We rent production equipment to foundries, and each unit goes to several sites a year. We need a floor-standing six-axis robot arm that lifts castings out of moulds and presses and survives that life.

1. Volume: 300 arms a year.
2. Payload 220 kg, its centre of gravity up to 150 mm ahead of the tool face and 150 mm off that face's axis.
3. Reach 2.7 m, from the vertical axis to the axis at which the wrist bends.
4. Speeds from floor to tool: 100, 90, 110, 130, 130 and 195 degrees a second.
5. Turning ±180 degrees about the vertical; wrist bend ±125 degrees.
6. Repeatability 0.2 mm.
7. It bolts to the floor plates that our customers already have: M24 holes in two lines 600 mm apart, each with one hole 303 mm ahead of the vertical axis and two at 285 and 335 mm behind it.
8. Tools attach to ISO 9409-1-160-6-M12.
9. It connects to our existing cabinets (400 V class servo supply, 24 V for brakes) through two heavy rectangular connectors of housing size 24 B, and to air at G1/2.
10. Surroundings: heat, casting dust, sprayed release agent. Wrist sealed to IP67.
11. For transport it folds into 2.2 m long, 1.5 m wide and 2.1 m high, weighs no more than 1,400 kg and is loaded by crane.
12. Our fitters must be able to change any motor on the customer's floor without taking a joint apart.
13. Cost to build: 30,000 euros without the cabinet.

---

**What 220 kg asks of each axis**

The payload weighs 2.16 kN. The tool face lies 343 mm beyond the bend axis, so the load's centre is hypot(493, 150) = 515 mm from it. That makes 1.11 kN m on axes 4 and 5, and 0.32 kN m on axis 6. The large loads are at the shoulder, and they depend on how the forearm is driven.

**Where the forearm's drive sits**

The upper arm is 1,200 mm long. The wrist lies 1,120 mm along the forearm and 255 mm above the elbow, and the shoulder stands 390 mm ahead of the vertical axis.

One layout puts motor 3 and its reducer at the elbow. Those 93 kg would ride on the arm, and axis 2 would hold the payload at its full distance: 2.16 × 2.83 m = 6.1 kN m.

The other puts them on the turret, opposite drive 2. A 360 mm crank and a 1,200 mm rod then pull a 360 mm tail on the forearm. In this parallelogram the arm's motor only lifts the forearm, and the crank's motor tilts it. The payload's share on axis 2 falls to 2.16 × 1.2 = 2.6 kN m.

I take the parallelogram. Its price is travel, because crank and rod may not come into line. The forearm turns 128 degrees and stops 26 degrees short of that line at both ends. At the stretched end the wrist is 2,311 mm from the shoulder, which gives 2,701 mm of reach.

**Holding the arm without a balancer**

With the forearm and wrist at an estimated 300 kg, axis 2 holds (220 + 300) × 9.81 × 1.2 = 6.1 kN m, and about 7 with the arm itself. A 60 N m motor through 203.5:1 at 90% gives 11.0 kN m, but its reducer is rated at only 7.0, which leaves no margin. A balancing spring would add cost and a wearing part, so there is none so far.

Axis 3 holds 2.16 × 1.66 m = 3.6 kN m of payload, plus an estimated 1 kN m of forearm. Its reducer is rated at 4.9. That narrow margin decides the forearm's material: housing, tube, wrist and hand are cast in A356 aluminium. The base, turret, arm, crank and rod are ductile iron.

**Motors away from the heat**

Motors in the wrist would sit in the spray and load axis 3. All three wrist motors therefore stand behind the elbow. Motor 4 drives a reducer beside the forearm, then a 37:55 gear pair round the roll axis. Motors 5 and 6 drive two nested shafts to right-angle drives in the wrist. The roll axis runs in one crossed roller bearing, 200 × 280 × 30.

The forearm tube's bore is 126 mm at its narrowest, so it slides over the 110 mm bearing on the outer shaft. At its rear, where it is 160 mm outside and 136 inside, the payload bends it with 2.16 × 1.43 = 3.1 kN m. Over 192,000 mm³ that is 16 MPa.

| Axis | Payload, kN m | Rated, kN m | Motor speed, rpm |
|---|---|---|---|
| 4 | 1.11 | 1.82 | 2,610 |
| 5 | 1.11 | 1.23 | 2,860 |
| 6 | 0.32 | 0.78 | 2,960 |

The hand's own weight adds an estimated 0.08 kN m on axis 5. Axis 2 asks the most speed, 90 / 6 × 203.5 = 3,050 rpm, so the motors must be ordered for at least 3,100.

**Cables through a turning floor**

Motor 1 stands beside the axis and drives a centre gear, which leaves a 116 mm way through the reducer. Fifteen lines go up it: two for each motor, two for the tool and one air hose. Those for the forearm keep a coil in reserve between the cheeks, then run through the arm and its hollow elbow. Behind the elbow motor 4's two branch off, and a sleeve on a bracket guides the rest out.

The bundle is held below and above axis 1, 261 mm apart. A half turn at 35 mm radius needs 22 mm more cable, which must be left slack. The lower grommet hangs on 30 mm sleeves, 4 mm clear of the reducer's turning face; on 26 mm ones it would rub.

**Castings and gears at 300 a year**

Sand casting suits this number. Tooling for die casting would not pay, and milling these hollow shapes from solid would waste most of the metal. A solid arm of about 1.3 × 0.25 × 0.19 m would weigh near 440 kg, so the large castings are cored, mostly with 10 to 12 mm walls. Sides have draft, generally 1 degree. Seats carry 0.3 to 0.4 mm for grinding, which asks for unusually exact sand castings, or 2 mm where they are milled.

Gears are 16MnCr5, hobbed and case-hardened. Pins and most shaft ends are 42CrMo4, turned. Plates and brackets are laser-cut S235.

Reducers, servo motors, bearings, seals, connectors and screws are bought. Motors 1, 2 and 3 are one type, and so are 5 and 6.

**Building it up and changing a motor**

The reducer goes on the base, then the turret, centre gear, lid and motor 1. The arm is lowered between the cheeks. The crank follows from above with its reducer, and the arm's reducer enters through the near cheek. A cover closes the near cheek, and motors 2 and 3 go on. The forearm housing drops over the arm's end and two pins go in. Shafts, gearcase and rear motors follow, then rod, tube, wrist, hand and tool flange.

Two 8 mm dowels each place the gear room's lid, the motor pads, the gearcase, motor 4's adaptor, the hand and the tool flange. Their screws alone would let them shift by 0.5 to 0.75 mm, too much for the gears' centres and the tool's place. The pinion on motor 5 has a lip that its disc clamps against the shaft's end, since nothing else would stop it toward the motor.

Each motor has four flange screws and two plugs, and any gear on its shaft passes through its own pilot hole. The brake is inside the motor, so the arm must be propped first. Adjustable props for arm, forearm, hand and tool must therefore belong to each unit, worked out for the torques above.

**Check against the brief**

- Payload: to be tested. The tightest are axis 2 (about 7 of 7.0 kN m), axis 5 (1.19 of 1.23) and axis 3 (about 4.6 of 4.9), all with estimated own weights. Before release those must be worked out from the model; an axis that then passes its rating needs lighter parts or a larger reducer, or axis 2 the spring after all.
- Reach: met, 2,701 mm, but only with axis 3 at the very end of its travel.
- Speeds: to be tested; they need 3,050 rpm, with the forearm's 110 degrees a second counted against the turret.
- Turning ±180 and bend ±125 degrees: met as joint ranges. Axis 1 has tapped places for settable stops, but the stops themselves are missed: without them a failed drive could swing a casting into someone. They and their M12 screws have to be worked out for 220 kg at full reach and 100 degrees a second; the full ±180 degrees need a trailing one and a fence all round.
- Repeatability: to be tested, but not as drawn. The roll gears have 0.4 mm of backlash at 137.5 mm radius, so a load's centre 150 mm off the roll axis can shift by 0.44 mm where its weight doesn't hold the teeth to one side. They need thicker teeth or a settable centre distance.
- Floor holes: met, 26 mm holes on the given pattern.
- Tool face: met. The disc is 200 mm across, as the standard asks, and 25 mm thick, with the flange's own screw heads sunk 0.5 mm below the 8 mm deep centring recess. At 17 mm the heads would fill the recess, and only a tool with a ring-shaped spigot would fit.
- Cabinet and air: housings and air fitting met. The contact inserts are still to be chosen; windings, brakes and thermistors alone need 6 × 7 = 42 contacts.
- IP67 wrist: to be tested. Its covers are bedded in liquid gasket. No seal is drawn where axes 5 and 6 turn; unless the bought reducers bring their own, both need one.
- Heat, dust and release agent: not shown. Motors, cables, seals and paint must be chosen for the dust, the agent and the sites' temperatures, which are still to be asked for.
- Life: not shown. Reducers, bearings and castings have to be worked out for the customers' yearly cycles, also not known yet.
- Folded size: met, about 1.9 × 1.27 × 1.85 m of the 2.2 × 1.5 × 2.1 allowed.
- Mass: estimated 1.2 t, to be weighed.
- Crane loading: to be tested. The turret's M16 lifting pads are there for the weight; their lifting rings aren't in the model, and rings and sling angles have to be worked out first. The forearm's lug should only steady the load, but a crane may put all of it there. A 6 mm lifting plate would then see 13.7 kN × 45 mm / 1,452 mm³ = 425 MPa, far past S235's yield. So the plate is 12 mm thick, bent at 20 mm inside radius so that it doesn't crack, with its hole above the bend. Only 3 mm lie between the two, so the hole is bored after bending, or it would be pulled oval. That gives 13.7 kN × 48 mm / 5,808 mm³ = 113 MPa for the whole 1,400 kg allowed. The plate levers on the rear edge of the terminal box, and its two front M10 screws together hold 13.7 × 171 / 123 = 19 kN. On 18 mm of aluminium thread each, with half of it counted, that is 34 MPa.
- Motor change: missed as yet. The layout allows it without opening a joint, but once a brake is off only the props hold the arm, and they still have to be worked out. Without motor 6 the inner shaft's rear end hangs free until the new motor is in. The gearcase has a filling plug but no drain, so its oil must be caught when motor 5 or 6 comes off, until a drain plug is added.
- Cost: not costed; quotes must be gathered and set against the 30,000 euros. Sand castings, shared motors and the missing balancer serve it.

Other weak spots:

- At the ends of axis 3 the rod's lever shrinks to 360 × sin 26° = 158 mm. The drive's 12.25 kN m peak then pulls 78 kN and puts about 255 MPa of bending into the crank's neck, before tension and twist are added. So the controller must hold the rod's pull to 34 kN all along, a limit that isn't set yet. That allows the full 12.25 kN m in mid-travel and 5.4 at the ends, above the 4.6 that axis 3 holds, and leaves about 111 MPa of that bending. The fatigue of the neck's corner under it has to be worked out.
- The screws between reducer 2 and its cover, and those of the tool flange and the roll pinion, must be ordered in class 12.9, the others that carry a joint's torque in 10.9. The parts list names no class yet.
- Eight M10 screws at 38 mm hold the roll pinion. At the 4.55 kN m that drive 4 could give, each would have to hold 3.06 kN m / (8 × 38 mm) = 10 kN by friction. That asks for 67 kN of preload, more than class 12.9 gives, so the controller limits axis 4 to 2.5 kN m. Each screw then holds 1.68 kN m / (8 × 38 mm) = 5.5 kN, which asks for 37 kN.

The model that follows has neither the props nor the stops yet. Both hold up its release, because they keep people from harm.

design.py (build123d, millimetres) builds the pieces and their assembly, and ends with product, the parts list, where each made piece names the folder of its shop programs. Its other words: bodies: what moves as one, the first standing still; joins: how the copies of a body hold; joints: a tree, each at 0 in the pose drawn; loops: pins that close a linkage; couples: gears, screws, belts and cables; cables: drawn only; order: each copy with the way it comes from, and how far; show: about six seconds of the product at work; stands: false if it is held, hung or bolted down; mounted: what a wall, door or bench holds; yearly: how many are made in a year; drives: what moves each axis; tools: tool points with their payload. Part 1 of 4:

FILE: design.py
from build123d import *
from math import acos, atan2, cos, degrees, hypot, radians, sin, sqrt, tan

# ---------------------------------------------------------------- axes
SHOULDER_X, SHOULDER_Z = -390, 875      # axis 2 and 3 drives, from axis 1 and the floor
ARM = 1200                              # axis 2 to the elbow
CRANK = 360                             # crank and tail of the forearm
ROLL_Z = 255                            # elbow to axis 4
FOREARM = 1120                          # elbow to axis 5, along axis 4
HAND = 343                              # axis 5 to the tool flange
ARM_UP, CRANK_UP, FOREARM_UP = 20, -12, 4.5     # degrees over level, in the folded pose

SHOULDER = Vector(SHOULDER_X, 0, SHOULDER_Z)
ELBOW = SHOULDER + Vector(ARM * cos(radians(ARM_UP)), 0, ARM * sin(radians(ARM_UP)))
CRANK_WAY = Vector(CRANK * cos(radians(CRANK_UP)), 0, CRANK * sin(radians(CRANK_UP)))
AT_ARM = Pos(*SHOULDER) * Rot(0, -ARM_UP, 0)                    # x toward the elbow
AT_CRANK = Pos(*SHOULDER) * Rot(0, -CRANK_UP, 0)                # x toward the crank pin
AT_ROD = Pos(*(SHOULDER + CRANK_WAY)) * Rot(0, -ARM_UP, 0)      # x toward the upper pin
AT_FORE = Pos(*ELBOW) * Rot(0, FOREARM_UP, 0)                   # x toward the rear, z up to axis 4
AT_WRIST = AT_FORE * Pos(-FOREARM, 0, ROLL_Z)                   # origin on axis 5
TAIL_ANGLE = -FOREARM_UP - CRANK_UP                             # tail under the forearm's line

# ---------------------------------------------------------------- screws and holes
HEX = {3: 2.5, 5: 4, 6: 5, 8: 6, 10: 8, 12: 10, 16: 14, 20: 17}
CLEAR = {5: 5.5, 6: 6.6, 8: 9, 10: 11, 12: 13.5, 16: 17.5, 20: 22}
DOWN = Plane(origin=(0, 0, 0), x_dir=(1, 0, 0), z_dir=(0, 0, -1))


def make_cap_screw(d, length):
    with BuildPart() as p:
        Cylinder(d / 2, length, align=(Align.CENTER, Align.CENTER, Align.MAX))
        chamfer(p.edges().sort_by(Axis.Z)[0], 0.6)
        Cylinder(0.75 * d, d, align=(Align.CENTER, Align.CENTER, Align.MIN))
        chamfer(p.edges().sort_by(Axis.Z)[-1], 0.09 * d)
        with BuildSketch(Plane.XY.offset(d)):
            RegularPolygon(HEX[d] / 2, 6, major_radius=False)
        extrude(amount=-0.52 * d, mode=Mode.SUBTRACT)
    return p.part


DOWEL, DOWEL_LONG = 12, 24              # ISO 2338; half of it in each of the two
PRESSED, SLIPPED = DOWEL - 0.03, DOWEL + 0.03       # their holes


FINE, FINE_LONG, FINE_DEEP = 8, 20, 11      # small dowels, and the depth of their holes
FINE_PRESSED, FINE_SLIPPED = FINE - 0.03, FINE + 0.03


def make_dowel(d=DOWEL, long=DOWEL_LONG):
    """From z = 0."""
    with BuildPart() as p:
        Cylinder(d / 2, long, align=(Align.CENTER, Align.CENTER, Align.MIN))
        chamfer(p.edges().filter_by(GeomType.CIRCLE), 1)
    return p.part


def dowel_hole(d, place, depth=DOWEL_LONG / 2 + 1):
    """Rises from the place."""
    with Locations(place):
        Cylinder(d / 2, depth, align=(Align.CENTER, Align.CENTER, Align.MIN), mode=Mode.SUBTRACT)


SUNK_HEAD = {8: 17.9, 12: 26.9}         # ISO 10642


def make_sunk_screw(d, length):
    """90 degrees; z = 0 on the head."""
    head = SUNK_HEAD[d] / 2
    with BuildPart() as p:
        Cylinder(d / 2, length, align=(Align.CENTER, Align.CENTER, Align.MAX))
        chamfer(p.edges().sort_by(Axis.Z)[0], 0.1 * d)
        Cone(0, head, head, align=(Align.CENTER, Align.CENTER, Align.MAX))
        with BuildSketch():
            RegularPolygon(d / 3, 6, major_radius=False)
        extrude(amount=-0.375 * d, mode=Mode.SUBTRACT)
    return p.part


def sink(d, places, plane):
    """Countersinks for these screws."""
    with Locations(plane):
        with Locations(*[q * Pos(0, 0, 0.1) for q in places]):
            Cone(0, SUNK_HEAD[d] / 2 + 0.3, SUNK_HEAD[d] / 2 + 0.3, align=(Align.CENTER, Align.CENTER, Align.MAX), mode=Mode.SUBTRACT)


def around(n, r, start=0, skip=()):
    """n places on a circle of radius r, x and y of the plane."""
    return [Pos(r * cos(radians(start + 360 * k / n)), r * sin(radians(start + 360 * k / n)), 0) for k in range(n) if k not in skip]


def places(n, r, start, step):
    """n places step degrees apart, or all round."""
    return [Pos(r * cos(radians(start + k * (step or 360 / n))), r * sin(radians(start + k * (step or 360 / n))), 0) for k in range(n)]


def drill(d, depth, places, plane=Plane.XY):
    """Holes into the face that the plane lies on; its z points out of the metal."""
    with Locations(plane):
        with Locations(*places):
            Cylinder(d / 2, depth, align=(Align.CENTER, Align.CENTER, Align.MAX), mode=Mode.SUBTRACT)


# ---------------------------------------------------------------- servo motors
BIG, SMALL = 192, 155                   # square flanges
PCD = {BIG: 215, SMALL: 165}
PILOT = {BIG: 180, SMALL: 130}
SHAFT = {BIG: 38, SMALL: 24}
SHAFT_LONG = {BIG: 80, SMALL: 50}
KEY = {BIG: (10, 8, 40), SMALL: (8, 7, 25)}      # DIN 6885
KEY_PLAY = 0.08                         # of the hub's keyway, D10
KEY_DEPTH, KEY_FROM = {BIG: 5, SMALL: 4}, {BIG: 34, SMALL: 22}
SHAFT_SCREW = {BIG: 8, SMALL: 6}        # draws the gear onto the shaft
FLANGE_SCREW = {BIG: 12, SMALL: 10}
LONG_MOTOR, SHORT_MOTOR, SMALL_MOTOR = 305, 193, 190
FLANGE_T, PILOT_T = 15, 5
PLUG_OUT, PLUG_PITCH = 14, 44           # plugs' line from the motor's side, and between the two
RUN = 0.05                              # running clearance on a radius
BEVEL = {BIG: 48, SMALL: 44}             # leaves the flange screws free
ROTOR_DEPTH = 30


def make_motor(square, length):
    """Mounting face on z = 0, shaft toward +z, the plugs' sockets on the +x side near the end."""
    side = square - 6
    with BuildPart() as p:
        with BuildSketch():
            RectangleRounded(square, square, 10)
        extrude(amount=-FLANGE_T)
        with BuildSketch(Plane.XY.offset(-FLANGE_T)):
            outline = Rectangle(side, side)
            chamfer(outline.vertices(), BEVEL[square])
        extrude(amount=FLANGE_T - length + 30)
        with BuildSketch(Plane.XY.offset(30 - length)):
            outline = Rectangle(side - 5, side - 5)
            chamfer(outline.vertices(), BEVEL[square])
        extrude(amount=-30)
        chamfer(p.faces().sort_by(Axis.Z)[0].edges(), 3)
        Cylinder(PILOT[square] / 2 - 0.03, PILOT_T, align=(Align.CENTER, Align.CENTER, Align.MIN))
        with Locations(*[(side / 2 + 11, y, 40 - length) for y in (-PLUG_PITCH / 2, PLUG_PITCH / 2)]):
            Box(34, 32, 36)
        with Locations(*[(side / 2 + PLUG_OUT, y, 58 - length) for y in (-PLUG_PITCH / 2, PLUG_PITCH / 2)]):
            Cylinder(11.5, 12, align=(Align.CENTER, Align.CENTER, Align.MIN))
        drill(CLEAR[FLANGE_SCREW[square]], FLANGE_T, around(4, PCD[square] / 2, 45))
        with Locations((0, 0, PILOT_T)):
            Cylinder(SHAFT[square] / 2 + RUN, 12, align=(Align.CENTER, Align.CENTER, Align.MAX), mode=Mode.SUBTRACT)
        with Locations((0, 0, -7)):
            Cylinder(SHAFT[square] / 2 + 8 + RUN, ROTOR_DEPTH, align=(Align.CENTER, Align.CENTER, Align.MAX), mode=Mode.SUBTRACT)
    return p.part


def make_motor_shaft(square):
    """In the motor's coordinates."""
    with BuildPart() as p:
        with Locations((0, 0, -7 - RUN)):
            Cylinder(SHAFT[square] / 2 + 8, ROTOR_DEPTH - 2 * RUN, align=(Align.CENTER, Align.CENTER, Align.MAX))
        with Locations((0, 0, -8)):
            Cylinder(SHAFT[square] / 2, SHAFT_LONG[square] + 8, align=(Align.CENTER, Align.CENTER, Align.MIN))
        chamfer(p.edges().sort_by(Axis.Z)[-1], 1)
        wide, high, long = KEY[square]
        with Locations((SHAFT[square] / 2, 0, KEY_FROM[square])):
            Box(2 * KEY_DEPTH[square], wide, long, align=(Align.CENTER, Align.CENTER, Align.MIN), mode=Mode.SUBTRACT)
        drill(SHAFT_SCREW[square], 20, [Pos()], Plane.XY.offset(SHAFT_LONG[square]))
    return p.part


def make_shaft_key(square):
    """In the motor's coordinates."""
    wide, high, long = KEY[square]
    with BuildPart() as p:
        with Locations((SHAFT[square] / 2 - KEY_DEPTH[square], 0, KEY_FROM[square])):
            Box(high, wide, long, align=(Align.MIN, Align.CENTER, Align.MIN))
        chamfer(p.edges().filter_by(Axis.Z), 0.4)
    return p.part


def fit_on_shaft(square, start, end, side=1):
    """Bore, keyway and screw hole of a gear on a motor's shaft, in the motor's coordinates."""
    tip = SHAFT_LONG[square]
    wide, high, long = KEY[square]
    with Locations((0, 0, start)):
        Cylinder(SHAFT[square] / 2 + 0.01, tip - start, align=(Align.CENTER, Align.CENTER, Align.MIN), mode=Mode.SUBTRACT)
    with Locations((side * (SHAFT[square] / 2 - KEY_DEPTH[square] + high / 2), 0, start)):
        Box(high + 0.4, wide + KEY_PLAY, tip - start, align=(Align.CENTER, Align.CENTER, Align.MIN), mode=Mode.SUBTRACT)
    drill(CLEAR[SHAFT_SCREW[square]], end - tip, [Pos()], Plane.XY.offset(end))
    if end - tip > 12:
        drill(15, end - tip - 12, [Pos()], Plane.XY.offset(end))


def make_motor_plug():
    """Metal round plug M23: z = 0 on the socket's shoulder, the cable leaves toward +z."""
    with BuildPart() as p:
        Cylinder(14, 38, align=(Align.CENTER, Align.CENTER, Align.MIN))
        Cylinder(12.5, 55, align=(Align.CENTER, Align.CENTER, Align.MIN))
        chamfer(p.edges().sort_by(Axis.Z)[-1], 2)
        Cylinder(11.5, 13, align=(Align.CENTER, Align.CENTER, Align.MIN), mode=Mode.SUBTRACT)
    return p.part


# ---------------------------------------------------------------- axis 1: base and reducer
RING_Z, FLOOR_Z = 272, 360
RING_R, RING_T = 220, 58                # RV-320C
SPIGOT_R, SPIGOT_T = 178, 60
RING_SCREW_R, FLOOR_SCREW_R = 205, 150  # M12 into the base, M16 out of the turret
FLOOR_PIN = Rot(0, 0, 11.25) * Pos(FLOOR_SCREW_R, 0)        # dowel between reducer and turret
TOP_PLATE_R, TOP_PLATE_T = 190, 28
BRIDGE_SCREW_Y = 198                    # cable bridge under the reducer's seat
HOLLOW_R = 58                           # way of the cables through axis 1
TUBE_R = 75                             # carries the centre gear
CENTRE_GEAR_R, CENTRE_GEAR_Z, CENTRE_GEAR_T = 160, 420, 30
MOTOR1_X, MOTOR1_Y, MOTOR1_Z = 180, -100, 497


def make_ring_reducer_case():
    """z = 0 on the base's seat."""
    with BuildPart() as p:
        Cylinder(RING_R, RING_T, align=(Align.CENTER, Align.CENTER, Align.MIN))
        with Locations(*[Rot(0, 0, 22.5 * k) * Pos(RING_R, 0, 22) for k in range(16)]):
            Box(8, 42, 34, mode=Mode.SUBTRACT)
        Cylinder(SPIGOT_R, SPIGOT_T, align=(Align.CENTER, Align.CENTER, Align.MAX))
        chamfer(p.edges().filter_by(GeomType.CIRCLE).sort_by(Axis.Z)[0], 1)
        for r, low, high in ((165, -SPIGOT_T, -36), (145, -36, 30), (165, 30, RING_T)):
            with Locations((0, 0, low)):
                Cylinder(r + RUN, high - low, align=(Align.CENTER, Align.CENTER, Align.MIN), mode=Mode.SUBTRACT)
        drill(CLEAR[12], RING_T, around(16, RING_SCREW_R, 11.25), Plane.XY.offset(RING_T))
        dowel_hole(SLIPPED, Pos(*RING_PIN))
    return p.part


def make_ring_reducer_output():
    """In the case's coordinates."""
    top = FLOOR_Z - RING_Z
    with BuildPart() as p:
        for r, low, high in ((165, 2 - SPIGOT_T, -36 - RUN), (145, -36 - RUN, 30 + RUN), (165, 30 + RUN, top - TOP_PLATE_T),
                             (TOP_PLATE_R, top - TOP_PLATE_T, top), (85, top, CENTRE_GEAR_Z - RING_Z), (TUBE_R, top, 180)):
            with Locations((0, 0, low)):
                Cylinder(r, high - low, align=(Align.CENTER, Align.CENTER, Align.MIN))
        with Locations((0, 0, -SPIGOT_T)):
            Cylinder(HOLLOW_R, 250, align=(Align.CENTER, Align.CENTER, Align.MIN), mode=Mode.SUBTRACT)
        drill(16, TOP_PLATE_T - 3, around(16, FLOOR_SCREW_R), Plane.XY.offset(top))
        drill(PRESSED, DOWEL_LONG / 2 + 1, [FLOOR_PIN], Plane.XY.offset(top))
    return p.part


def make_centre_gear():
    """Underside on z = 0; its teeth aren't drawn."""
    with BuildPart() as p:
        Cylinder(CENTRE_GEAR_R, CENTRE_GEAR_T, align=(Align.CENTER, Align.CENTER, Align.MIN))
        Cylinder(TUBE_R + RUN, CENTRE_GEAR_T, align=(Align.CENTER, Align.CENTER, Align.MIN), mode=Mode.SUBTRACT)
    return p.part


def make_pinion():
    """On the shaft of motor 1, in the motor's coordinates; its teeth aren't drawn."""
    top = MOTOR1_Z - CENTRE_GEAR_Z
    with BuildPart() as p:
        with Locations((0, 0, top - CENTRE_GEAR_T)):
            Cylinder(45, CENTRE_GEAR_T, align=(Align.CENTER, Align.CENTER, Align.MIN))
        with Locations((0, 0, GEAR_FROM)):
            Cylinder(28, SHAFT_LONG[BIG] + 8 - GEAR_FROM, align=(Align.CENTER, Align.CENTER, Align.MIN))
        fit_on_shaft(BIG, GEAR_FROM, SHAFT_LONG[BIG] + 8)
    return p.part


FOOT_H = 62
FOOT_HOLES = {"front": [(-303, 300)], "rear": [(285, 300), (335, 300)]}
FOOT_HOLE = 26
RIM_Z, RIM_R, BASE_R = 230, 312, 345
FOOT_BLEND, FOOT_ROOF = 55, 14
BOX_HALF_W, BOX_TOP, BOX_END_LOW, BOX_END_HIGH = 196, 258, 464, 428
POST_TOP, POST_FROM, POST_HALF_W = 385, 310, 43
WALL = 12                               # of the castings
DRAFT = 1                               # degrees, of the castings' sides
GRIND, GRIND_IN = 0.4, 0.28             # stock on cast seats that are ground, and in recesses
MILL = 2                                # stock on those that are milled or bored
LEAD = 1                                # lead-in of bores
SEAT_R, SEAT_T = RING_R + 6, 38         # ring that carries the reducer
STOP_STEP = 15                          # degrees from stop to stop on the rim
RIBS = range(60, 301, 40)               # directions of the ribs under it
PANEL_TILT = atan2(BOX_END_LOW - BOX_END_HIGH, BOX_TOP)
REAR_FACE = Plane(origin=(BOX_END_LOW, 0, 0), x_dir=(0, 1, 0), z_dir=(cos(PANEL_TILT), 0, sin(PANEL_TILT)))       # x is the robot's y, y up the panels
PANEL_SPLIT = 40                        # joint of the two panels
PANEL_LOW, PANEL_HIGH, PANEL_T = 2, 258, 5
PANEL_HALF = BOX_HALF_W - 3
PANEL_COLUMNS, PANEL_ROWS = (9 - PANEL_HALF, PANEL_SPLIT - 9, PANEL_SPLIT + 9, PANEL_HALF - 9), (14, 244)
EYEBOLT1 = (205, -205)
RING_PIN = (200, 0)                     # dowel of the reducer on the base


def tapered(low, high, x_low, x_high, y_low, y_high, mode=Mode.ADD):
    """A block between two heights; its ends in x and its sides in y are given for each, as (from, to)."""
    ends = []
    for z, x, y in ((low, x_low, y_low), (high, x_high, y_high)):
        with BuildSketch(Plane.XY.offset(z), mode=Mode.PRIVATE) as end:
            with Locations(((x[0] + x[1]) / 2, (y[0] + y[1]) / 2)):
                Rectangle(x[1] - x[0], y[1] - y[0])
        ends.append(end.sketch)
    loft(ends, mode=mode)


def lead_in(p, radius, more, axis, way=-1):
    """Chamfers the last bore of this radius along the axis; more: stock on its faces, which the chamfer as cast allows for."""
    chamfer(p.edges().filter_by(GeomType.CIRCLE).filter_by(lambda e: abs(e.radius - radius) < 0.01).sort_by(axis)[way], LEAD + 2 * more)


def rear_x(z):
    """Of the panels' face."""
    return BOX_END_LOW - z * (BOX_END_LOW - BOX_END_HIGH) / BOX_TOP


def feet():
    with BuildSketch(mode=Mode.PRIVATE) as s:
        for side in (-1, 1):
            for holes in FOOT_HOLES.values():
                with BuildSketch(mode=Mode.PRIVATE) as foot:
                    with Locations(*[(x, side * y) for x, y in holes]):
                        Circle(44)
                    with Locations((0.55 * holes[0][0], side * 165)):
                        Circle(120)
                    make_hull()
                add(foot.sketch)
    return s.sketch


def foot_rooms(more):
    """Hollows under the feet, this much wider"""
    with BuildSketch(mode=Mode.PRIVATE) as s:
        for foot in feet().faces():
            offset(foot, -20, mode=Mode.ADD)
        Circle(BASE_R + 6, mode=Mode.SUBTRACT)
        with Locations(*[(x, side * y) for holes in FOOT_HOLES.values() for x, y in holes for side in (-1, 1)]):
            Circle(32, mode=Mode.SUBTRACT)
    return offset(s.sketch, 6 + more)       # rounds the corners


def make_base(raw=False):
    """raw: as cast, with stock on the seats and without the holes."""
    more = GRIND if raw else 0
    inner = BOX_HALF_W - WALL
    with BuildPart() as p:
        with BuildSketch(Plane.XZ):
            Polygon((0, -more), (BASE_R, -more), (BASE_R - 1, 45), (RIM_R, RIM_Z - 10), (RIM_R - 10, RIM_Z), (SEAT_R + 16, RIM_Z), (SEAT_R + 0.5, RING_Z - 8), (SEAT_R, RING_Z + more), (0, RING_Z + more), align=None)
        revolve(axis=Axis.Z)
        with BuildSketch(Plane.XY.offset(-more)):
            add(feet())
        extrude(amount=FOOT_H + more, taper=DRAFT)
        corners = [e for e in p.edges() if max(hypot(v.X, v.Y) for v in e.vertices()) < BASE_R + 5]
        fillet([e for e in corners if abs(e.center().Z - FOOT_H) < 1] + [e for e in corners if e.geom_type != GeomType.CIRCLE and 0 < e.center().Z < FOOT_H - 1], FOOT_BLEND)
        with BuildPart(mode=Mode.PRIVATE) as housing:       # of the connectors
            tapered(-more, BOX_TOP, (150, BOX_END_LOW), (150, BOX_END_HIGH), (-BOX_HALF_W - 2, BOX_HALF_W + 2), (2 - BOX_HALF_W, BOX_HALF_W - 2))
            with BuildSketch(Plane.XZ.offset(-BOX_HALF_W - 10)):
                Polygon((140, RIM_Z - 12), (330, BOX_TOP), (330, BOX_TOP + 20), (140, BOX_TOP + 20), align=None)
            extrude(amount=2 * BOX_HALF_W + 20, mode=Mode.SUBTRACT)
        add(housing.part)
        tapered(BOX_TOP - 40, POST_TOP, (POST_FROM - 2, BOX_END_HIGH), (POST_FROM, BOX_END_HIGH - 16), (-POST_HALF_W - 2, POST_HALF_W + 2), (1 - POST_HALF_W, POST_HALF_W - 1))      # stop and mark of axis 1
        chamfer([e for e in p.edges() if e.center().Z > POST_TOP - 1 and abs(e.center().Y) > POST_HALF_W - 2], 22)
        with Locations(*[Rot(0, 0, STOP_STEP * (k + 0.5)) * Pos(279, 0, RIM_Z) for k in range(3, 21)]):     # blocks for settable stops
            Box(54, 16, 18)
        with BuildSketch(Plane.XZ):     # hollow, open below
            Polygon((0, -1), (BASE_R - WALL, -1), (BASE_R - WALL - 2, 45), (RIM_R - WALL - 3, RIM_Z - 30), (RIM_R - WALL - 16, RIM_Z - 13), (SEAT_R + 10, RIM_Z - 13), (SEAT_R - 1, RIM_Z + 16), (SEAT_R - 9, RIM_Z + 16), (SEAT_R - 12, RING_Z - SEAT_T), (0, RING_Z - SEAT_T), align=None)
        revolve(axis=Axis.Z, mode=Mode.SUBTRACT)
        top = BOX_TOP - WALL
        with BuildPart(mode=Mode.PRIVATE) as room:
            tapered(-1, top, (150, rear_x(0) - 24), (150, rear_x(top) - 24), (-inner, inner), (5 - inner, inner - 5))
            with BuildSketch(Plane.XZ.offset(-BOX_HALF_W - 10)):
                Polygon((140, RIM_Z - 34), (330, top), (330, BOX_TOP + 20), (140, BOX_TOP + 20), align=None)
            extrude(amount=2 * BOX_HALF_W + 20, mode=Mode.SUBTRACT)
        add(room.part, mode=Mode.SUBTRACT)
        for low, high in ((20 - BOX_HALF_W, PANEL_SPLIT - 20), (PANEL_SPLIT + 20, BOX_HALF_W - 20)):      # behind each panel
            tapered(-1, PANEL_ROWS[1] - 20, (250, 500), (250, 500), (low, high), (low + 1, high - 1), Mode.SUBTRACT)
        tapered(-1, POST_TOP - WALL, (POST_FROM + WALL - 3, BOX_END_HIGH - WALL + 4), (POST_FROM + WALL, BOX_END_HIGH - 16 - WALL), (WALL - POST_HALF_W - 3, POST_HALF_W - WALL + 3), (26 - POST_HALF_W, POST_HALF_W - 26), Mode.SUBTRACT)
        with Locations(Pos((POST_FROM + BOX_END_HIGH) / 2, 0, POST_TOP) * Rot(45, 0, 0)):       # notch that marks axis 1
            Box(120, 9, 9, mode=Mode.SUBTRACT)
        for a in RIBS:
            with BuildPart(mode=Mode.PRIVATE) as rib:
                tapered(90, RIM_Z - 6, (255, BASE_R - 20), (SEAT_R - 34, RIM_R - 14), (-5, 5), (-7.5, 7.5))
            add(Rot(0, 0, a) * rib.part)
        with Locations((*EYEBOLT1, RIM_Z - 40)):        # boss of the eyebolt
            Cylinder(20, 38, align=(Align.CENTER, Align.CENTER, Align.MIN))
        with Locations((*EYEBOLT1, RIM_Z)):         # its collar's seat
            Cone(21, 22, 20, align=(Align.CENTER, Align.CENTER, Align.MIN), mode=Mode.SUBTRACT)
        extrude(Plane.XY.offset(-more) * foot_rooms(0), amount=FOOT_H - FOOT_ROOF + more, mode=Mode.SUBTRACT)
        Cylinder(SPIGOT_R + RUN - more, 600, mode=Mode.SUBTRACT)
        lead_in(p, SPIGOT_R + RUN - more, more, Axis.Z)
        if raw:
            with Locations(*[(x, side * y, FOOT_H + 1) for x, y in FOOT_HOLES["rear"] for side in (-1, 1)]):        # cast, then drilled out
                Cone(FOOT_HOLE / 2 - 2.5, FOOT_HOLE / 2 - 1, FOOT_H + 3, align=(Align.CENTER, Align.CENTER, Align.MAX), mode=Mode.SUBTRACT)
            return p.part
        seat = Plane.XY.offset(RING_Z)
        drill(12, 40, [Rot(0, 0, STOP_STEP * k) * Pos(284, 0, 0) for k in range(4, 21)], Plane.XY.offset(RIM_Z))
        drill(12, 34, around(16, RING_SCREW_R, 11.25), seat)
        drill(PRESSED, DOWEL_LONG / 2 + 5, [Pos(*RING_PIN)], seat)
        drill(6, 16, [Pos(y, z) for y in PANEL_COLUMNS for z in PANEL_ROWS], REAR_FACE)
        drill(8, 20, [Pos(0, y) for y in (-BRIDGE_SCREW_Y, BRIDGE_SCREW_Y)], DOWN.offset(SEAT_T - RING_Z))
        drill(FOOT_HOLE, FOOT_H, [Pos(x, side * y) for holes in FOOT_HOLES.values() for x, y in holes for side in (-1, 1)], Plane.XY.offset(FOOT_H))
        drill(20, 50, [Pos(*EYEBOLT1)], Plane.XY.offset(RIM_Z))
    return p.part


# ---------------------------------------------------------------- axes 2 and 3: reducers in the cheeks
HUB_Y = 122                             # face of the arm's and the crank's hub
ARM_CASE = (183, 158, 135)              # flange, body and inner radius: RV-700N class
CRANK_CASE = (168, 143, 121)            # RV-500N class
CASE_FLANGE, CASE_LONG = 30, 124
OUTPUT_LONG = 140                       # hub face to the cover
OUT_PILOT = 3                           # the output is let into the cover
CASE_SCREW_IN = 13                      # screws from the flange's edge
OUTPUT_SCREW_R = 86
PILOT_R, PILOT_H = 120, 4
GEAR_FROM, GEAR_TO = 25, 135            # of the input gear, from the motor's face
COVER_Y = HUB_Y + OUTPUT_LONG           # inner face of the cover
COVER_R, COVER_RIM, COVER_MID, COVER_MID_R = 210, 18, 30, 172
COVER_SCREWS, COVER_SCREW_R = 30, 195
PAD_W, PAD_H, PAD_T = 226, 270, 38      # seat of the motor on the cover
PAD_ROOM, PAD_ROOM_R = 18, 100
PAD_TAPS = [(37 * k, 110) for k in (-2, -1, 0, 1, 2)]
PAD_SCREWS = [(x, y) for x in (-98, 98) for y in (-120, 120)]
PAD_PINS = [Pos(0, y) for y in (-118, 118)]     # dowels under the pad
MOTOR_Y = COVER_Y + COVER_MID + PAD_T
HUB_PIN = Rot(0, 0, 11.25)              # direction of the dowel between hub and reducer


def make_hub_reducer_case(flange, body, core):
    """Reducer of axis 2 or 3: z = 0 on the hub, z up to the cover."""
    with BuildPart() as p:
        Cylinder(flange, CASE_FLANGE, align=(Align.CENTER, Align.CENTER, Align.MIN))
        Cylinder(body, CASE_LONG, align=(Align.CENTER, Align.CENTER, Align.MIN))
        Cylinder(PILOT_R, PILOT_H, align=(Align.CENTER, Align.CENTER, Align.MAX))
        for r, low, high in ((core, 7, 24), (core - 17, 24, 100), (core, 100, CASE_LONG)):
            with Locations((0, 0, low)):
                Cylinder(r + RUN, high - low, align=(Align.CENTER, Align.CENTER, Align.MIN), mode=Mode.SUBTRACT)
        Cylinder(25, MOTOR_Y - HUB_Y - GEAR_TO - 1, align=(Align.CENTER, Align.CENTER, Align.MIN))
        drill(CLEAR[12], CASE_FLANGE, around(16, flange - CASE_SCREW_IN), Plane.XY.offset(CASE_FLANGE))
        dowel_hole(SLIPPED, HUB_PIN * Pos(flange - CASE_SCREW_IN, 0))
    return p.part


def make_hub_reducer_output(flange, body, core):
    """In the case's coordinates."""
    with BuildPart() as p:
        for r, low, high in ((core, 7 + RUN, 24 - RUN), (core - 17, 24 - RUN, 100 + RUN), (core, 100 + RUN, OUTPUT_LONG + OUT_PILOT)):
            with Locations((0, 0, low)):
                Cylinder(r, high - low, align=(Align.CENTER, Align.CENTER, Align.MIN))
        Cylinder(30, OUTPUT_LONG + OUT_PILOT, align=(Align.CENTER, Align.CENTER, Align.MIN), mode=Mode.SUBTRACT)
        drill(16, 34, around(12, OUTPUT_SCREW_R), Plane.XY.offset(OUTPUT_LONG + OUT_PILOT))
    return p.part


def make_input_gear(end):
    """On the shaft of a large motor, in the motor's coordinates; its teeth aren't drawn."""
    with BuildPart() as p:
        with Locations((0, 0, GEAR_FROM)):
            Cylinder(28.5, end - GEAR_FROM, align=(Align.CENTER, Align.CENTER, Align.MIN))
        fit_on_shaft(BIG, GEAR_FROM, end)
    return p.part


def make_gearbox_cover(raw=False):
    """z = 0 on the cheek's seat, z up to the motor. raw: as cast, with stock on the seats and without the holes."""
    more, fine = (GRIND, GRIND_IN) if raw else (0, 0)
    with BuildPart() as p:
        with BuildSketch(Plane.XY.offset(-more)):
            Circle(COVER_R)
        extrude(amount=OUT_PILOT + more)
        with BuildSketch(Plane.XY.offset(OUT_PILOT)):
            Circle(COVER_R)
        extrude(amount=COVER_RIM - OUT_PILOT, taper=DRAFT)
        with BuildSketch(Plane.XY.offset(COVER_RIM)):
            Circle(COVER_MID_R)
        extrude(amount=COVER_MID - COVER_RIM + more, taper=DRAFT)
        fillet(p.edges().filter_by(GeomType.CIRCLE).sort_by(Axis.Z)[-1], 4)
        with Locations((0, 0, -more)):
            Cylinder(ARM_CASE[2] + RUN - fine, OUT_PILOT + more - fine, align=(Align.CENTER, Align.CENTER, Align.MIN), mode=Mode.SUBTRACT)
        Cylinder(32, 200, mode=Mode.SUBTRACT)
        if raw:
            return p.part
        drill(CLEAR[10], COVER_RIM, around(COVER_SCREWS, COVER_SCREW_R, 6), Plane.XY.offset(COVER_RIM))
        drill(CLEAR[16], COVER_MID, around(12, OUTPUT_SCREW_R), Plane.XY.offset(COVER_MID))
        drill(12, COVER_MID, [Pos(x, y) for x, y in PAD_SCREWS], Plane.XY.offset(COVER_MID))
        drill(FINE_PRESSED, FINE_DEEP, PAD_PINS, Plane.XY.offset(COVER_MID))
    return p.part


def make_motor_pad(raw=False):
    """z = 0 on the cover, z up to the motor. raw: as cast, with stock on the seats and without the holes."""
    more = GRIND if raw else 0
    with BuildPart() as p:
        with BuildSketch(Plane.XY.offset(-more)):
            RectangleRounded(PAD_W, PAD_H, 18)
        extrude(amount=PAD_T + 2 * more, taper=DRAFT)
        with BuildSketch(Plane.XY.offset(-more)):     # room for the heads of the reducer's screws
            Circle(PAD_ROOM_R)
        extrude(amount=PAD_ROOM + more, taper=DRAFT, mode=Mode.SUBTRACT)
        Cylinder(PILOT[BIG] / 2 - more, 200, mode=Mode.SUBTRACT)
        lead_in(p, PILOT[BIG] / 2 - more, more, Axis.Z)
        if raw:
            return p.part
        top = Plane.XY.offset(PAD_T)
        drill(12, PAD_T, around(4, PCD[BIG] / 2, 45), top)
        drill(CLEAR[12], PAD_T, [Pos(x, y) for x, y in PAD_SCREWS], top)
        drill(6, 14, [Pos(*q) for q in PAD_TAPS], top)
        for q in PAD_PINS:
            dowel_hole(FINE_SLIPPED, q, FINE_DEEP)
    return p.part


# ---------------------------------------------------------------- turret
FLOOR_R, FLOOR_TOP = 250, 400
ROOM_R, ROOM_WALL, ROOM_TOP = 188, 17, 455     # room of the gears of axis 1
LOBE_R = 108
EYEBOLT_AWAY, EYEBOLT_Y, EYEBOLT_Z = 165, -250, SHOULDER_Z + 190
CHEEK_IN, CHEEK_OUT, CHEEK_HOLLOW = 232, 270, 20
CHEEK_PADS = [(-230, 424), (78, 424)]
TOP_PAD = (-357, 1108)
CHEEK_FOOT = (-255, FLOOR_TOP - 5)
BOSS_R, BOSS_IN, BOSS_OUT = 236, 226, 280        # near cheek, with the cover
FAR_BOSS_R, FAR_BOSS_TOP, FAR_TAB = 178, 183, 113     # far cheek, whose face carries the reducer and the motor itself
POCKET_R = CRANK_CASE[1] + 6                          # lets the reducer in from above
LID_T, LID_BOSS = 12, 168
SHELF_Z = 868
LID_SCREWS = [25 + 26 * k for k in range(11)]
LID_PINS = [Pos(-155, 121), Pos(277, -117)]           # dowels under the lid
NEAR_FACE = Plane(origin=(SHOULDER_X, 0, SHOULDER_Z), x_dir=(1, 0, 0), z_dir=(0, -1, 0))      # out of the near and the far cheek
FAR_FACE = Plane(origin=(SHOULDER_X, 0, SHOULDER_Z), x_dir=(1, 0, 0), z_dir=(0, 1, 0))


def room_outline(inner):
    with BuildSketch(mode=Mode.PRIVATE) as s:
        Circle(ROOM_R if inner else ROOM_R + ROOM_WALL)
        with Locations((MOTOR1_X, MOTOR1_Y)):
            Circle(60 if inner else LOBE_R)
    return s.sketch


def cheek_outline(boss):
    """x and z of the robot; boss is the radius about axis 2."""
    x, z = SHOULDER_X, SHOULDER_Z
    reach = hypot(x - CHEEK_FOOT[0], z - CHEEK_FOOT[1])
    tangent = sqrt(reach**2 - boss**2)
    way = atan2(z - CHEEK_FOOT[1], x - CHEEK_FOOT[0]) + atan2(boss, tangent)
    front = (CHEEK_FOOT[0] + tangent * cos(way), CHEEK_FOOT[1] + tangent * sin(way))
    with BuildSketch(mode=Mode.PRIVATE) as s:
        Polygon(CHEEK_FOOT, (170, CHEEK_FOOT[1]), (170, 440), (150, 455), (-118, 800), (-118, 868), (-170, 900), (x, z), front, align=None)
        fillet(s.vertices().sort_by_distance((-118, 800))[0], 60)
        fillet(s.vertices().sort_by_distance(CHEEK_FOOT)[0], 12)
        with BuildSketch(mode=Mode.SUBTRACT) as windows:
            Polygon((-180, 558), (-107, 562), (-98, 436), (-140, 450), align=None)
            Polygon((-68, 560), (6, 564), (66, 438), (-62, 432), align=None)
            fillet(windows.vertices(), 12)
    return s.sketch


def make_turret(raw=False):
    """In the robot's coordinates, like the other parts of the turret. raw: as cast, with stock on the seats and without the holes."""
    more, fine = (GRIND, GRIND_IN) if raw else (0, 0)
    x, z = SHOULDER_X, SHOULDER_Z
    with BuildPart() as p:
        with Locations((0, 0, FLOOR_Z - 6)):
            Cylinder(FLOOR_R, FLOOR_TOP - FLOOR_Z + 6, align=(Align.CENTER, Align.CENTER, Align.MIN))
        with BuildSketch(Plane.XY.offset(FLOOR_TOP)):
            add(room_outline(False))
        extrude(amount=ROOM_TOP - FLOOR_TOP + more)
        with BuildSketch(Plane.XZ):
            with Locations((CHEEK_FOOT[0] / 2 + 66, CHEEK_FOOT[1] + 13)):
                Rectangle(132 - CHEEK_FOOT[0], 26)
        extrude(amount=CHEEK_OUT - 5, both=True)
        for side, boss in ((-1, BOSS_R), (1, FAR_BOSS_R)):
            with BuildPart(mode=Mode.PRIVATE) as cheek:
                extrude(Plane.XZ.offset(-side * CHEEK_IN) * cheek_outline(boss), amount=side * (CHEEK_IN - CHEEK_OUT), taper=DRAFT)
                fillet(cheek.faces().sort_by(Axis.Y)[0 if side < 0 else -1].edges(), 5)
            add(cheek.part)
            with BuildSketch(Plane.XZ.offset(-side * (CHEEK_IN + CHEEK_HOLLOW - 2))):      # inner faces lie back
                Polygon((-340, 535), (-215, 535), (-205, 590), (25, 590), (-150, 790), (-570, 790), align=None)
                with Locations((x, z)):
                    Circle(boss + 14, mode=Mode.SUBTRACT)
                offset(cheek_outline(boss), -16, mode=Mode.INTERSECT)
            extrude(amount=side * CHEEK_HOLLOW, mode=Mode.SUBTRACT)
        with BuildSketch(Plane.XZ.offset(-CHEEK_IN)):       # front rib between the cheeks, under the crank's way
            Polygon(CHEEK_FOOT, (CHEEK_FOOT[0] + 26, CHEEK_FOOT[1]), (-269, 452), (-295, 452), align=None)
        extrude(amount=2 * CHEEK_IN)
        with BuildSketch(NEAR_FACE.offset(BOSS_IN)):
            Circle(BOSS_R)
        extrude(amount=BOSS_OUT - BOSS_IN, taper=DRAFT)
        fillet(p.faces().sort_by(Axis.Y)[0].edges(), 4)
        with BuildSketch(FAR_FACE.offset(BOSS_IN)):      # far boss
            Circle(FAR_BOSS_R)
            with Locations((0, -FAR_BOSS_TOP / 2)):
                Rectangle(2 * FAR_TAB, FAR_BOSS_TOP)
        extrude(amount=COVER_Y + COVER_MID - BOSS_IN + more, taper=DRAFT)
        for side in (-1, 1):        # lifting and transport pads
            with BuildSketch(Plane.XZ.offset(-side * CHEEK_IN)):
                with Locations(*CHEEK_PADS, *([TOP_PAD] if side < 0 else [])):
                    RectangleRounded(48, 50, 8)
            extrude(amount=side * (CHEEK_IN - CHEEK_OUT - 12), taper=DRAFT)
        with BuildSketch(Plane.XZ.offset(CHEEK_OUT - 108)):       # shelf that the arm's buffer meets
            with Locations((-115, SHELF_Z - 19)):
                RectangleRounded(107, 40, 7)
        extrude(amount=100, taper=DRAFT)
        with Locations((BOX_END_LOW - 200, 0, FLOOR_TOP - 20)):      # mark of axis 1
            Box(40, 50, 40)
        with BuildSketch(Plane.XZ.offset(-EYEBOLT_Y - 27)):      # seat of the eyebolt
            with Locations((x - EYEBOLT_AWAY + 8, EYEBOLT_Z - 30)):
                Rectangle(70, 60)
        extrude(amount=54, taper=DRAFT)
        extrude(Plane.XY.offset(FLOOR_TOP) * room_outline(True), amount=ROOM_TOP - FLOOR_TOP + more, mode=Mode.SUBTRACT)
        floor, near, far = Plane.XY.offset(FLOOR_TOP), NEAR_FACE.offset(COVER_Y), FAR_FACE.offset(COVER_Y + COVER_MID)
        with Locations((0, 0, FLOOR_Z - fine)):
            Cylinder(TOP_PLATE_R + RUN - fine, 20, align=(Align.CENTER, Align.CENTER, Align.MAX), mode=Mode.SUBTRACT)
        drill(190, 60, [Pos()], floor)
        drill(2 * (COVER_R + RUN - fine), 60, [Pos()], near.offset(60 + fine))
        drill(2 * ARM_CASE[0] + 3, 60, [Pos()], near.offset(5))
        with BuildSketch(FAR_FACE.offset(COVER_Y)):         # pocket of the crank's reducer
            Circle(POCKET_R)
            with Locations((0, -150)):
                Rectangle(2 * FAR_BOSS_R + 10, 300)
        extrude(amount=200 - COVER_Y, mode=Mode.SUBTRACT)
        drill(64, COVER_MID + 20, [Pos()], far.offset(more))
        drill(2 * (CRANK_CASE[2] + RUN - fine), OUT_PILOT - fine, [Pos()], Plane(origin=(x, COVER_Y, z), x_dir=(1, 0, 0), z_dir=(0, -1, 0)))
        if raw:
            return p.part
        drill(CLEAR[16], 60, around(16, FLOOR_SCREW_R), floor)
        dowel_hole(SLIPPED, Pos(0, 0, FLOOR_Z) * FLOOR_PIN, DOWEL_LONG / 2 + 5)
        drill(8, 22, around_lid(), Plane.XY.offset(ROOM_TOP))
        drill(FINE_PRESSED, FINE_DEEP, LID_PINS, Plane.XY.offset(ROOM_TOP))
        drill(FINE_PRESSED, FINE_DEEP, PAD_PINS, far)
        drill(10, 25, around(COVER_SCREWS, COVER_SCREW_R, 6), near)
        drill(CLEAR[16], COVER_MID, around(12, OUTPUT_SCREW_R), far)
        for px, py in PAD_SCREWS:       # the upper two open into the pocket
            drill(12, COVER_MID + 8 if py < 0 else COVER_MID - 2, [Pos(px, py)], far)
        for px, pz in CHEEK_PADS:
            for side in (-1, 1):
                drill(16, 40, [Pos()], Plane(origin=(px, side * (CHEEK_OUT + 12), pz), z_dir=(0, side, 0)))
        drill(16, 40, [Pos()], Plane(origin=(TOP_PAD[0], -CHEEK_OUT - 12, TOP_PAD[1]), z_dir=(0, -1, 0)))
        drill(20, 32, [Pos(x - EYEBOLT_AWAY, EYEBOLT_Y)], Plane.XY.offset(EYEBOLT_Z))
    return p.part


def around_lid():
    r = ROOM_R + ROOM_WALL / 2
    return [Pos(r * cos(radians(a)), r * sin(radians(a))) for a in LID_SCREWS]


MOTOR1_TURN = degrees(atan2(MOTOR1_Y, MOTOR1_X))        # the motor's flange is in line with axis 1


def make_gear_room_lid(raw=False):
    """In the robot's coordinates: shuts the gear room and carries motor 1."""
    more = GRIND if raw else 0
    with BuildPart() as p:
        extrude(Plane.XY.offset(ROOM_TOP - more) * room_outline(False), amount=LID_T + more, taper=DRAFT)
        with BuildSketch(Plane.XY.offset(ROOM_TOP - more)):
            with Locations(Location((MOTOR1_X, MOTOR1_Y), MOTOR1_TURN)):
                RectangleRounded(BIG + 8, BIG + 8, 14)
        extrude(amount=MOTOR1_Z - ROOM_TOP + 2 * more, taper=DRAFT)
        with BuildSketch(Plane.XY.offset(ROOM_TOP)):        # keeps the centre gear down
            Rectangle(LID_BOSS, LID_BOSS)
        extrude(amount=CENTRE_GEAR_Z + CENTRE_GEAR_T + 0.2 - ROOM_TOP, taper=DRAFT)
        with BuildSketch(Plane.XY.offset(ROOM_TOP)):
            Circle(73)
        extrude(amount=40, taper=DRAFT)
        with Locations((0, 0, ROOM_TOP)):
            Cylinder(TUBE_R + 1, 60, align=(Align.CENTER, Align.CENTER, Align.MAX), mode=Mode.SUBTRACT)
            Cylinder(HOLLOW_R, 40, align=(Align.CENTER, Align.CENTER, Align.MIN), mode=Mode.SUBTRACT)
        seat = Plane(origin=(MOTOR1_X, MOTOR1_Y, MOTOR1_Z))
        drill(PILOT[BIG] - 2 * more, 60, [Pos()], seat.offset(more))
        lead_in(p, PILOT[BIG] / 2 - more, more, Axis.Z)
        if raw:
            return p.part
        drill(12, 32, around(4, PCD[BIG] / 2, 45 + MOTOR1_TURN), seat)
        drill(CLEAR[8], LID_T, around_lid(), Plane.XY.offset(ROOM_TOP + LID_T))
        for q in LID_PINS:
            dowel_hole(FINE_SLIPPED, Pos(0, 0, ROOM_TOP) * q, LID_T + 1)
        drill(8, LID_T + 5, [Pos(*q) for q in COIL_FEET], Plane.XY.offset(ROOM_TOP + LID_T))
    return p.part


COIL_PLATE = (-135, 101, 722)           # from, to, top
COIL_PLATE_Y, COIL_PLATE_T = 80, 4
COIL_FEET = [(-112, 60), (78, 60)]


def make_coil_plate():
    """Stands on the lid behind the coil of cables; in the robot's coordinates."""
    low, high, top = COIL_PLATE
    foot, t = ROOM_TOP + LID_T, COIL_PLATE_T
    with BuildPart() as p:
        with BuildSketch(Plane.XZ.offset(-COIL_PLATE_Y)):
            with Locations((low, foot + 32)):
                outline = Rectangle(high - low, top - foot - 32, align=(Align.MIN, Align.MIN))
                fillet(outline.vertices().sort_by(Axis.Y)[-2:], 10)
        extrude(amount=-t)
        for x, y in COIL_FEET:
            with BuildPart(mode=Mode.PRIVATE) as tab:
                with BuildSketch(Plane.YZ.offset(x - 18)):
                    with BuildLine():
                        FilletPolyline((COIL_PLATE_Y + t, foot + 44), (COIL_PLATE_Y + t, foot), (COIL_PLATE_Y + t - 40, foot), radius=2 * t)
                        Line((COIL_PLATE_Y + t - 40, foot), (COIL_PLATE_Y + t - 40, foot + t))
                        FilletPolyline((COIL_PLATE_Y + t - 40, foot + t), (COIL_PLATE_Y, foot + t), (COIL_PLATE_Y, foot + 44), radius=t)
                        Line((COIL_PLATE_Y, foot + 44), (COIL_PLATE_Y + t, foot + 44))
                    make_face()
                extrude(amount=36)
            add(tab.part)
        drill(CLEAR[8], t, [Pos(*q) for q in COIL_FEET], Plane.XY.offset(foot + t))
    return p.part


# ---------------------------------------------------------------- upper arm
ARM_IN, ARM_OUT = 100, 92               # half widths toward motor 2 and toward the rod
ARM_R, ARM_END_R = 165, 92              # ends of the arm's outline
HUB_R = 188
ARM_PARTING = -94                       # y at which the casting's mould parts
ELBOW_HALF = 117                        # half width of the arm's eye
BEARING = (90, 140, 32)                 # taper roller bearing 32018
SEAL_T = 4                              # sealing ring outside the bearing
PRESS = 0.025                           # interference on a radius, of seats that hold by it alone
ARM_WALL = 10
PANEL_DEPTH = 5
PANEL_WALL = 12                         # of the side with the panel
ARM_FRAMES = (430, 830)                 # stiffening frames inside
CABLE_WAY, CABLE_ROOM = 240, 45
STOP_X, STOP_UP, STOP_OUT, STOP_H = 290, 22, 205, 50     # lug of the buffers


def arm_outline(inset):
    """x along the arm, z up; inset from the outside."""
    with BuildSketch(mode=Mode.PRIVATE) as s:
        Circle(ARM_R - inset)
        with Locations((ARM - 225, 20)):        # back and neck of the casting
            Circle(100 - inset)
        with Locations((ARM - 100, 15), (ARM - 100, -25)):
            Circle(63 - inset)
        make_hull()
    return s.sketch


HUB_ROOM_R, HUB_FLOOR = 150, 18          # hollow of the hub
ELBOW_ROOM_R, ELBOW_ROOM = 80, 68        # and of the elbow


def make_arm(raw=False):
    """Origin on axis 2, x toward the elbow. raw: as cast, with stock on the seats and without the holes."""
    more, fine = (GRIND, GRIND_IN) if raw else (0, 0)
    near, parting = Plane.XZ.offset(HUB_Y), Plane.XZ.offset(-ARM_PARTING)
    with BuildPart() as p:
        extrude(parting * arm_outline(0), amount=ARM_PARTING - ARM_OUT, taper=DRAFT)
        extrude(parting * arm_outline(0), amount=ARM_IN + ARM_PARTING)
        fillet([f for f in p.faces().sort_by(Axis.Y)][-1].edges(), 14)
        fillet([f for f in p.faces().sort_by(Axis.Y)][0].edges(), 5)
        for plane, r, long in ((parting, HUB_R, HUB_Y + ARM_PARTING + more), (parting, HUB_R, -8), (parting, ARM_END_R, ELBOW_HALF + ARM_PARTING + more), (parting, ARM_END_R, ARM_PARTING - ELBOW_HALF - more)):
            with BuildSketch(plane):
                with Locations((ARM if r == ARM_END_R else 0, 0)):
                    Circle(r)
            extrude(amount=long, taper=DRAFT)
        with BuildSketch(Plane.XZ.offset(ARM_IN - 8)):        # lug between the two buffers
            with Locations((STOP_X, STOP_UP)):
                RectangleRounded(62, STOP_H + 4, 6)
        extrude(amount=STOP_OUT - ARM_IN + 8, taper=DRAFT)
        with BuildSketch(Plane.XZ.offset(ARM_IN)) as panel:       # sunk panel
            Polygon((345, 92), (1056, 66), (1056, -40), (464, -62), align=None)
            fillet(panel.vertices().sort_by(Axis.X)[2:], 50)
            fillet(panel.vertices().sort_by(Axis.X)[:2], 26)
        extrude(amount=-PANEL_DEPTH, mode=Mode.SUBTRACT)
        with BuildPart(mode=Mode.PRIVATE) as room:
            extrude(Plane.XZ.offset(ARM_WALL - ARM_OUT) * arm_outline(ARM_WALL + 4), amount=ARM_OUT + ARM_IN - ARM_WALL - PANEL_WALL)
            for x in ARM_FRAMES:
                with BuildPart(mode=Mode.PRIVATE) as frame:
                    with Locations((x, 0, 0)):
                        Box(10, 300, 400)
                    extrude(Plane.XZ.offset(ARM_WALL + 14 - ARM_OUT) * arm_outline(ARM_WALL + 24), amount=ARM_OUT + ARM_IN - ARM_WALL - PANEL_WALL - 28, mode=Mode.SUBTRACT)
                add(frame.part, mode=Mode.SUBTRACT)
        add(room.part, mode=Mode.SUBTRACT)
        drill(2 * HUB_ROOM_R, 60, [Pos()], Plane(origin=(0, HUB_FLOOR - HUB_Y, 0), z_dir=(0, -1, 0)))       # lightens the hub
        with Locations(Pos(0, ARM_OUT, 0) * Rot(90, 0, 0)):       # way in to the screws and the core's print
            Cylinder(112, 60, mode=Mode.SUBTRACT)
        with Locations((ARM, 0, -42)):      # the cables cross the elbow through the eye
            Box(200, 2 * CABLE_ROOM, 120, mode=Mode.SUBTRACT)
        with BuildSketch(Plane.XY.offset(-ARM_R)):      # way of the cables
            with Locations((CABLE_WAY, 0)):
                SlotOverall(260, 100)
        extrude(amount=90, mode=Mode.SUBTRACT)
        drill(190, 60, [Pos()], near.offset(more))
        drill(BEARING[1] - 16, 2 * ELBOW_HALF + 2, [Pos(ARM, 0)], Plane.XZ.offset(ELBOW_HALF + 1))
        drill(2 * ELBOW_ROOM_R, 2 * ELBOW_ROOM, [Pos(ARM, 0)], Plane.XZ.offset(ELBOW_ROOM))       # between the bearings
        drill(2 * (PILOT_R + RUN - more), PILOT_H + 0.5 + more, [Pos()], near.offset(more))
        for side in (-1, 1):
            drill(BEARING[1] - 2 * PRESS - 2 * fine, BEARING[2] + SEAL_T + more - fine, [Pos()], Plane(origin=(ARM, side * (ELBOW_HALF + more), 0), z_dir=(0, side, 0)))
            lead_in(p, BEARING[1] / 2 - PRESS - fine, more, Axis.Y, min(-side, 0))
        if raw:
            return p.part
        drill(12, 34, around(16, ARM_CASE[0] - CASE_SCREW_IN), near)
        drill(PRESSED, DOWEL_LONG / 2 + 5, [HUB_PIN * Pos(ARM_CASE[0] - CASE_SCREW_IN, 0)], near)
        for side in (-1, 1):
            drill(10, 22, [Pos(STOP_X, side * (STOP_OUT - 30))], Plane(origin=(0, 0, STOP_UP - side * (STOP_H / 2 + 1)), x_dir=(1, 0, 0), z_dir=(0, 0, -side)))
    return p.part


# ---------------------------------------------------------------- crank and rod of axis 3
CRANK_T, CRANK_IN = 24, HUB_Y - 24      # hub behind the reducer's flange
CRANK_FACE = 166                        # outer face of the lever, toward the rod
PIN_R, EYE_R, EYE_IN, EYE_OUT = 22.5, 52, 179, 219
PIN_BORE = PIN_R + 0.03                 # of the crank and the forearm's tail
EYE_BEARING = (45, 68, 40)              # needle roller bearing NA 6909
CRANK_PIN_END = 118
ROD_PATH = [(0, 0), (100, -42), (370, -88), (680, -84), (990, -30), (ARM, 0)]
ROD_SECTIONS = [(0.03, 180, 216, 74), (0.08, 179, 215, 82), (0.14, 178, 214, 90), (0.32, 158, 213, 130), (0.52, 136, 212, 144), (0.75, 160, 214, 128), (0.95, 180.5, 216, 88), (0.97, 180.5, 216, 84)]      # place, y from and to, height
ROD_WALL = 12
ROD_OUTER = [(0.55, 140, 212, 142), (0.75, 160, 214, 128), (0.88, 172, 215, 104)]     # hollow beyond the middle
ROD_PARTING = 196                       # y at which the casting's mould parts
ROD_PAD = (305, 195, -12)               # middle of the rubber pad's seat
PAD_LONG, PAD_WIDE = 84, 32


def make_crank(raw=False):
    """Origin on axis 3, x toward the pin. raw: as cast, with stock on the seats and without the holes."""
    more = GRIND if raw else 0
    with BuildPart() as p:
        with BuildSketch(Plane.XZ.offset(-CRANK_IN)):
            Circle(HUB_R)
            with Locations((CRANK, 0)):
                Circle(50)
            make_hull()
        extrude(amount=-CRANK_T, taper=DRAFT)
        if raw:
            with BuildSketch(Plane.XZ.offset(-HUB_Y)):
                Circle(HUB_R - 0.5)
                with Locations((CRANK_CASE[0] + 117.4, 0)):
                    Rectangle(200, 400, mode=Mode.SUBTRACT)
            extrude(amount=-more)
        with BuildSketch(Plane.XZ.offset(-CRANK_IN)) as lever:     # beside the reducer's flange
            with Locations((150, 0)):
                Circle(100)
            with Locations((CRANK, 0)):
                Circle(50)
            make_hull()
            Rectangle(2 * CRANK_CASE[0] + 34, 300, mode=Mode.SUBTRACT)
        extrude(amount=CRANK_IN - CRANK_FACE - more, taper=DRAFT)
        with BuildSketch(Plane.XZ.offset(-CRANK_FACE - more)):     # hollow between hub and pin
            Polygon((208, -64), (306, -42), (306, 42), (208, 64), align=None)
        extrude(amount=CRANK_FACE - CRANK_IN - 18 + more, taper=2, mode=Mode.SUBTRACT)
        hub = Plane(origin=(0, HUB_Y, 0), x_dir=(1, 0, 0), z_dir=(0, 1, 0))
        drill(150, CRANK_T + 2, [Pos()], hub.offset(1))
        drill(2 * (PILOT_R + RUN - more), PILOT_H + 0.5 + more, [Pos()], hub.offset(more))
        pin = Plane(origin=(CRANK, CRANK_FACE, 0), x_dir=(1, 0, 0), z_dir=(0, 1, 0))
        drill(2 * (PIN_BORE - more), CRANK_FACE - CRANK_PIN_END + 1 + more, [Pos()], pin.offset(more))
        if raw:
            return p.part
        drill(12, CRANK_T, around(16, CRANK_CASE[0] - CASE_SCREW_IN), hub)
        drill(PRESSED, CRANK_T, [HUB_PIN * Pos(CRANK_CASE[0] - CASE_SCREW_IN, 0)], hub)
        inner = Plane.XZ.offset(-CRANK_IN)
        drill(CLEAR[12], CRANK_PIN_END - CRANK_IN, [Pos(CRANK, 0)], inner)
        sink(12, [Pos(CRANK, 0)], inner)
    return p.part


def rod_section(at, near, far, tall):
    """Across the rod at this part of its length: y from and to, and its height at the parting."""
    path = Spline(*[(x, 0, z) for x, z in ROD_PATH])
    low, high, slope = ROD_PARTING - near, far - ROD_PARTING, tan(radians(DRAFT))
    with BuildSketch(Plane(origin=path @ at, x_dir=(0, 1, 0), z_dir=path % at), mode=Mode.PRIVATE) as s:
        with Locations((ROD_PARTING, 0)):
            Polygon(*[(x, side * y) for side in (-1, 1) for x, y in ((-low, tall / 2 - slope * low), (0, tall / 2), (high, tall / 2 - slope * high))[::-side]], align=None)
        fillet([v for v in s.vertices() if abs(v.X - ROD_PARTING) > 1], 5)
    return s.sketch


def rod_hollow(sections, grow=0, top=0):
    """Stands open to the far side. grow: into the walls; top: over the rod."""
    path, ends = Spline(*[(x, 0, z) for x, z in ROD_PATH]), []
    for at, near, far, tall in sections:
        at += grow / ARM * (-1 if at == sections[0][0] else 1 if at == sections[-1][0] else 0)
        floor, rim, half_height = near + ROD_WALL - grow, far + 4 + top, tall / 2 - ROD_WALL - 2 + grow
        with BuildSketch(Plane(origin=path @ at, x_dir=(0, 1, 0), z_dir=path % at), mode=Mode.PRIVATE) as s:
            Polygon((floor, -half_height), (rim, -half_height - 3), (rim, half_height + 3), (floor, half_height), align=None)
        ends.append(s.sketch)
    return ends

def make_rod(raw=False):
    """Origin on the crank pin, x toward the upper pin, at the height of the eyes' middle. raw: as cast, with stock on the seats and without the holes."""
    more = GRIND if raw else 0
    with BuildPart() as p:
        for part in (ROD_SECTIONS[:3], ROD_SECTIONS[2:5], ROD_SECTIONS[4:]):       # creased where the parts meet
            loft([rod_section(*s) for s in part])
        with BuildSketch(Plane.XZ.offset(-ROD_PARTING)):
            with Locations((ROD_PAD[0], ROD_PAD[2] - 18)):
                Rectangle(PAD_LONG + 6, 36)
        extrude(amount=PAD_WIDE / 2 + 2, taper=DRAFT, both=True)
        for x in (0, ARM):
            for way in (-1, 1):
                with BuildSketch(Plane.XZ.offset(-ROD_PARTING)):
                    with Locations((x, 0)):
                        Circle(EYE_R)
                extrude(amount=-(EYE_OUT - 0.1 + more - ROD_PARTING) if way > 0 else ROD_PARTING - EYE_IN - 0.1 + more, taper=DRAFT)
        for part in (ROD_SECTIONS[2:5], ROD_OUTER):
            loft(rod_hollow(part), mode=Mode.SUBTRACT)
        for x in (0, ARM):
            drill(EYE_BEARING[1] - 2 * PRESS - 2 * more, 60, [Pos(x, 0)], Plane.XZ.offset(-170))
        for k in (0, 1, -2, -1):
            lead_in(p, EYE_BEARING[1] / 2 - PRESS - more, more, Axis.Y, k)
        if raw:
            return p.part
        drill(8, 20, [Pos(*ROD_PAD)])
        for x in (0, ARM):      # grease nipples
            nipple = Plane(origin=(x, (EYE_IN + EYE_OUT) / 2, -EYE_R), x_dir=(1, 0, 0), z_dir=(0, 0, -1))
            drill(6, 10, [Pos()], nipple)
            drill(5, EYE_R - EYE_BEARING[1] / 2 + 1, [Pos()], nipple)
    return p.part


# ---------------------------------------------------------------- forearm housing, axis 4
CHEEK_GAP = ELBOW_HALF + 5              # elbow cheeks from the middle
NEAR_OUT, FAR_OUT = 238, 285
NEAR_R, FAR_R = 83, 90
TAIL_R = 47
TAIL_NOTCH = [(0, -200), (0, -60), (80, -28), (233, 5), (CRANK, 1 - TAIL_R), (CRANK, -200)]      # under the tail, along its line
TAIL = (CRANK * cos(radians(TAIL_ANGLE)), -CRANK * sin(radians(TAIL_ANGLE)))
TAIL_BEND = Vector(*TAIL_NOTCH[3]).rotate(Axis.Z, -TAIL_ANGLE)
CLEVIS_IN, CLEVIS_OUT = 126, 272
SLOT_IN, SLOT_OUT = 172, 226
PAD_R3, PAD_T3 = 37, 1                  # seats of the spacers in that slot
BARREL_R, BARREL_REAR_R = 173, 208
FRONT_X, REAR_X = -75, 80               # faces of the housing
ROLL_BEARING = (200, 280, 30)           # crossed roller bearing
RETAINER_T = 19
MARK4_X, MARK4_Y = -113, 177
ROLL_MODULE, ROLL_WHEEL, ROLL_PINION = 5, 55, 37
WHEEL_X, WHEEL_T = 42, 40               # rear of the housing
HUB_NECK_R, HUB_BORE_R = 96, 70
ROOM4_R, ROOM4_LOW = 160, 110           # gear room of axis 4
SEAT4_R = 100
ROLL_AWAY = ROLL_MODULE * (ROLL_WHEEL + ROLL_PINION) / 2
ROLL_ANGLE = 200                        # of motor 4 about axis 4
MOTOR4 = (ROLL_AWAY * cos(radians(ROLL_ANGLE)), ROLL_Z + ROLL_AWAY * sin(radians(ROLL_ANGLE)))
PAD4_R, PAD4_X = 122, 85
SEAT4_SCREW_R, SEAT4_SKIP = 112, (0, 1, 2, 15)      # no screws over the wheel
SEAT4_T = 58                            # rim of that seat
BEND_MODULE, BEND_WHEEL, BEND_IDLER, BEND_PINION = 4, 24, 31, 20      # of the motor of axis 5
IDLER_AWAY, IDLER_MOTOR = BEND_MODULE * (BEND_WHEEL + BEND_IDLER) / 2, BEND_MODULE * (BEND_IDLER + BEND_PINION) / 2
MOTOR5_ANGLE, MOTOR5_AWAY = 149.5, 196
IDLER_ANGLE = MOTOR5_ANGLE - degrees(acos((IDLER_AWAY**2 + MOTOR5_AWAY**2 - IDLER_MOTOR**2) / (2 * IDLER_AWAY * MOTOR5_AWAY)))
MOTOR5, IDLER = [(away * cos(radians(a)), ROLL_Z + away * sin(radians(a))) for away, a in ((MOTOR5_AWAY, MOTOR5_ANGLE), (IDLER_AWAY, IDLER_ANGLE))]
IDLER_BORE, IDLER_DEEP, IDLER_BEARING_Z = 25, 18, 5        # bearing 6205, its pin in the gearcase, its place in the wheel
MOTOR5_X = 176
BOX_FROM, BOX_TO, BOX_HALF, BOX_Z = -90, 45, 85, 473
PIN_SHANK, PIN_HEAD_R, PIN_HEAD_T = 100, 70, 14
RUN_OUT = 5
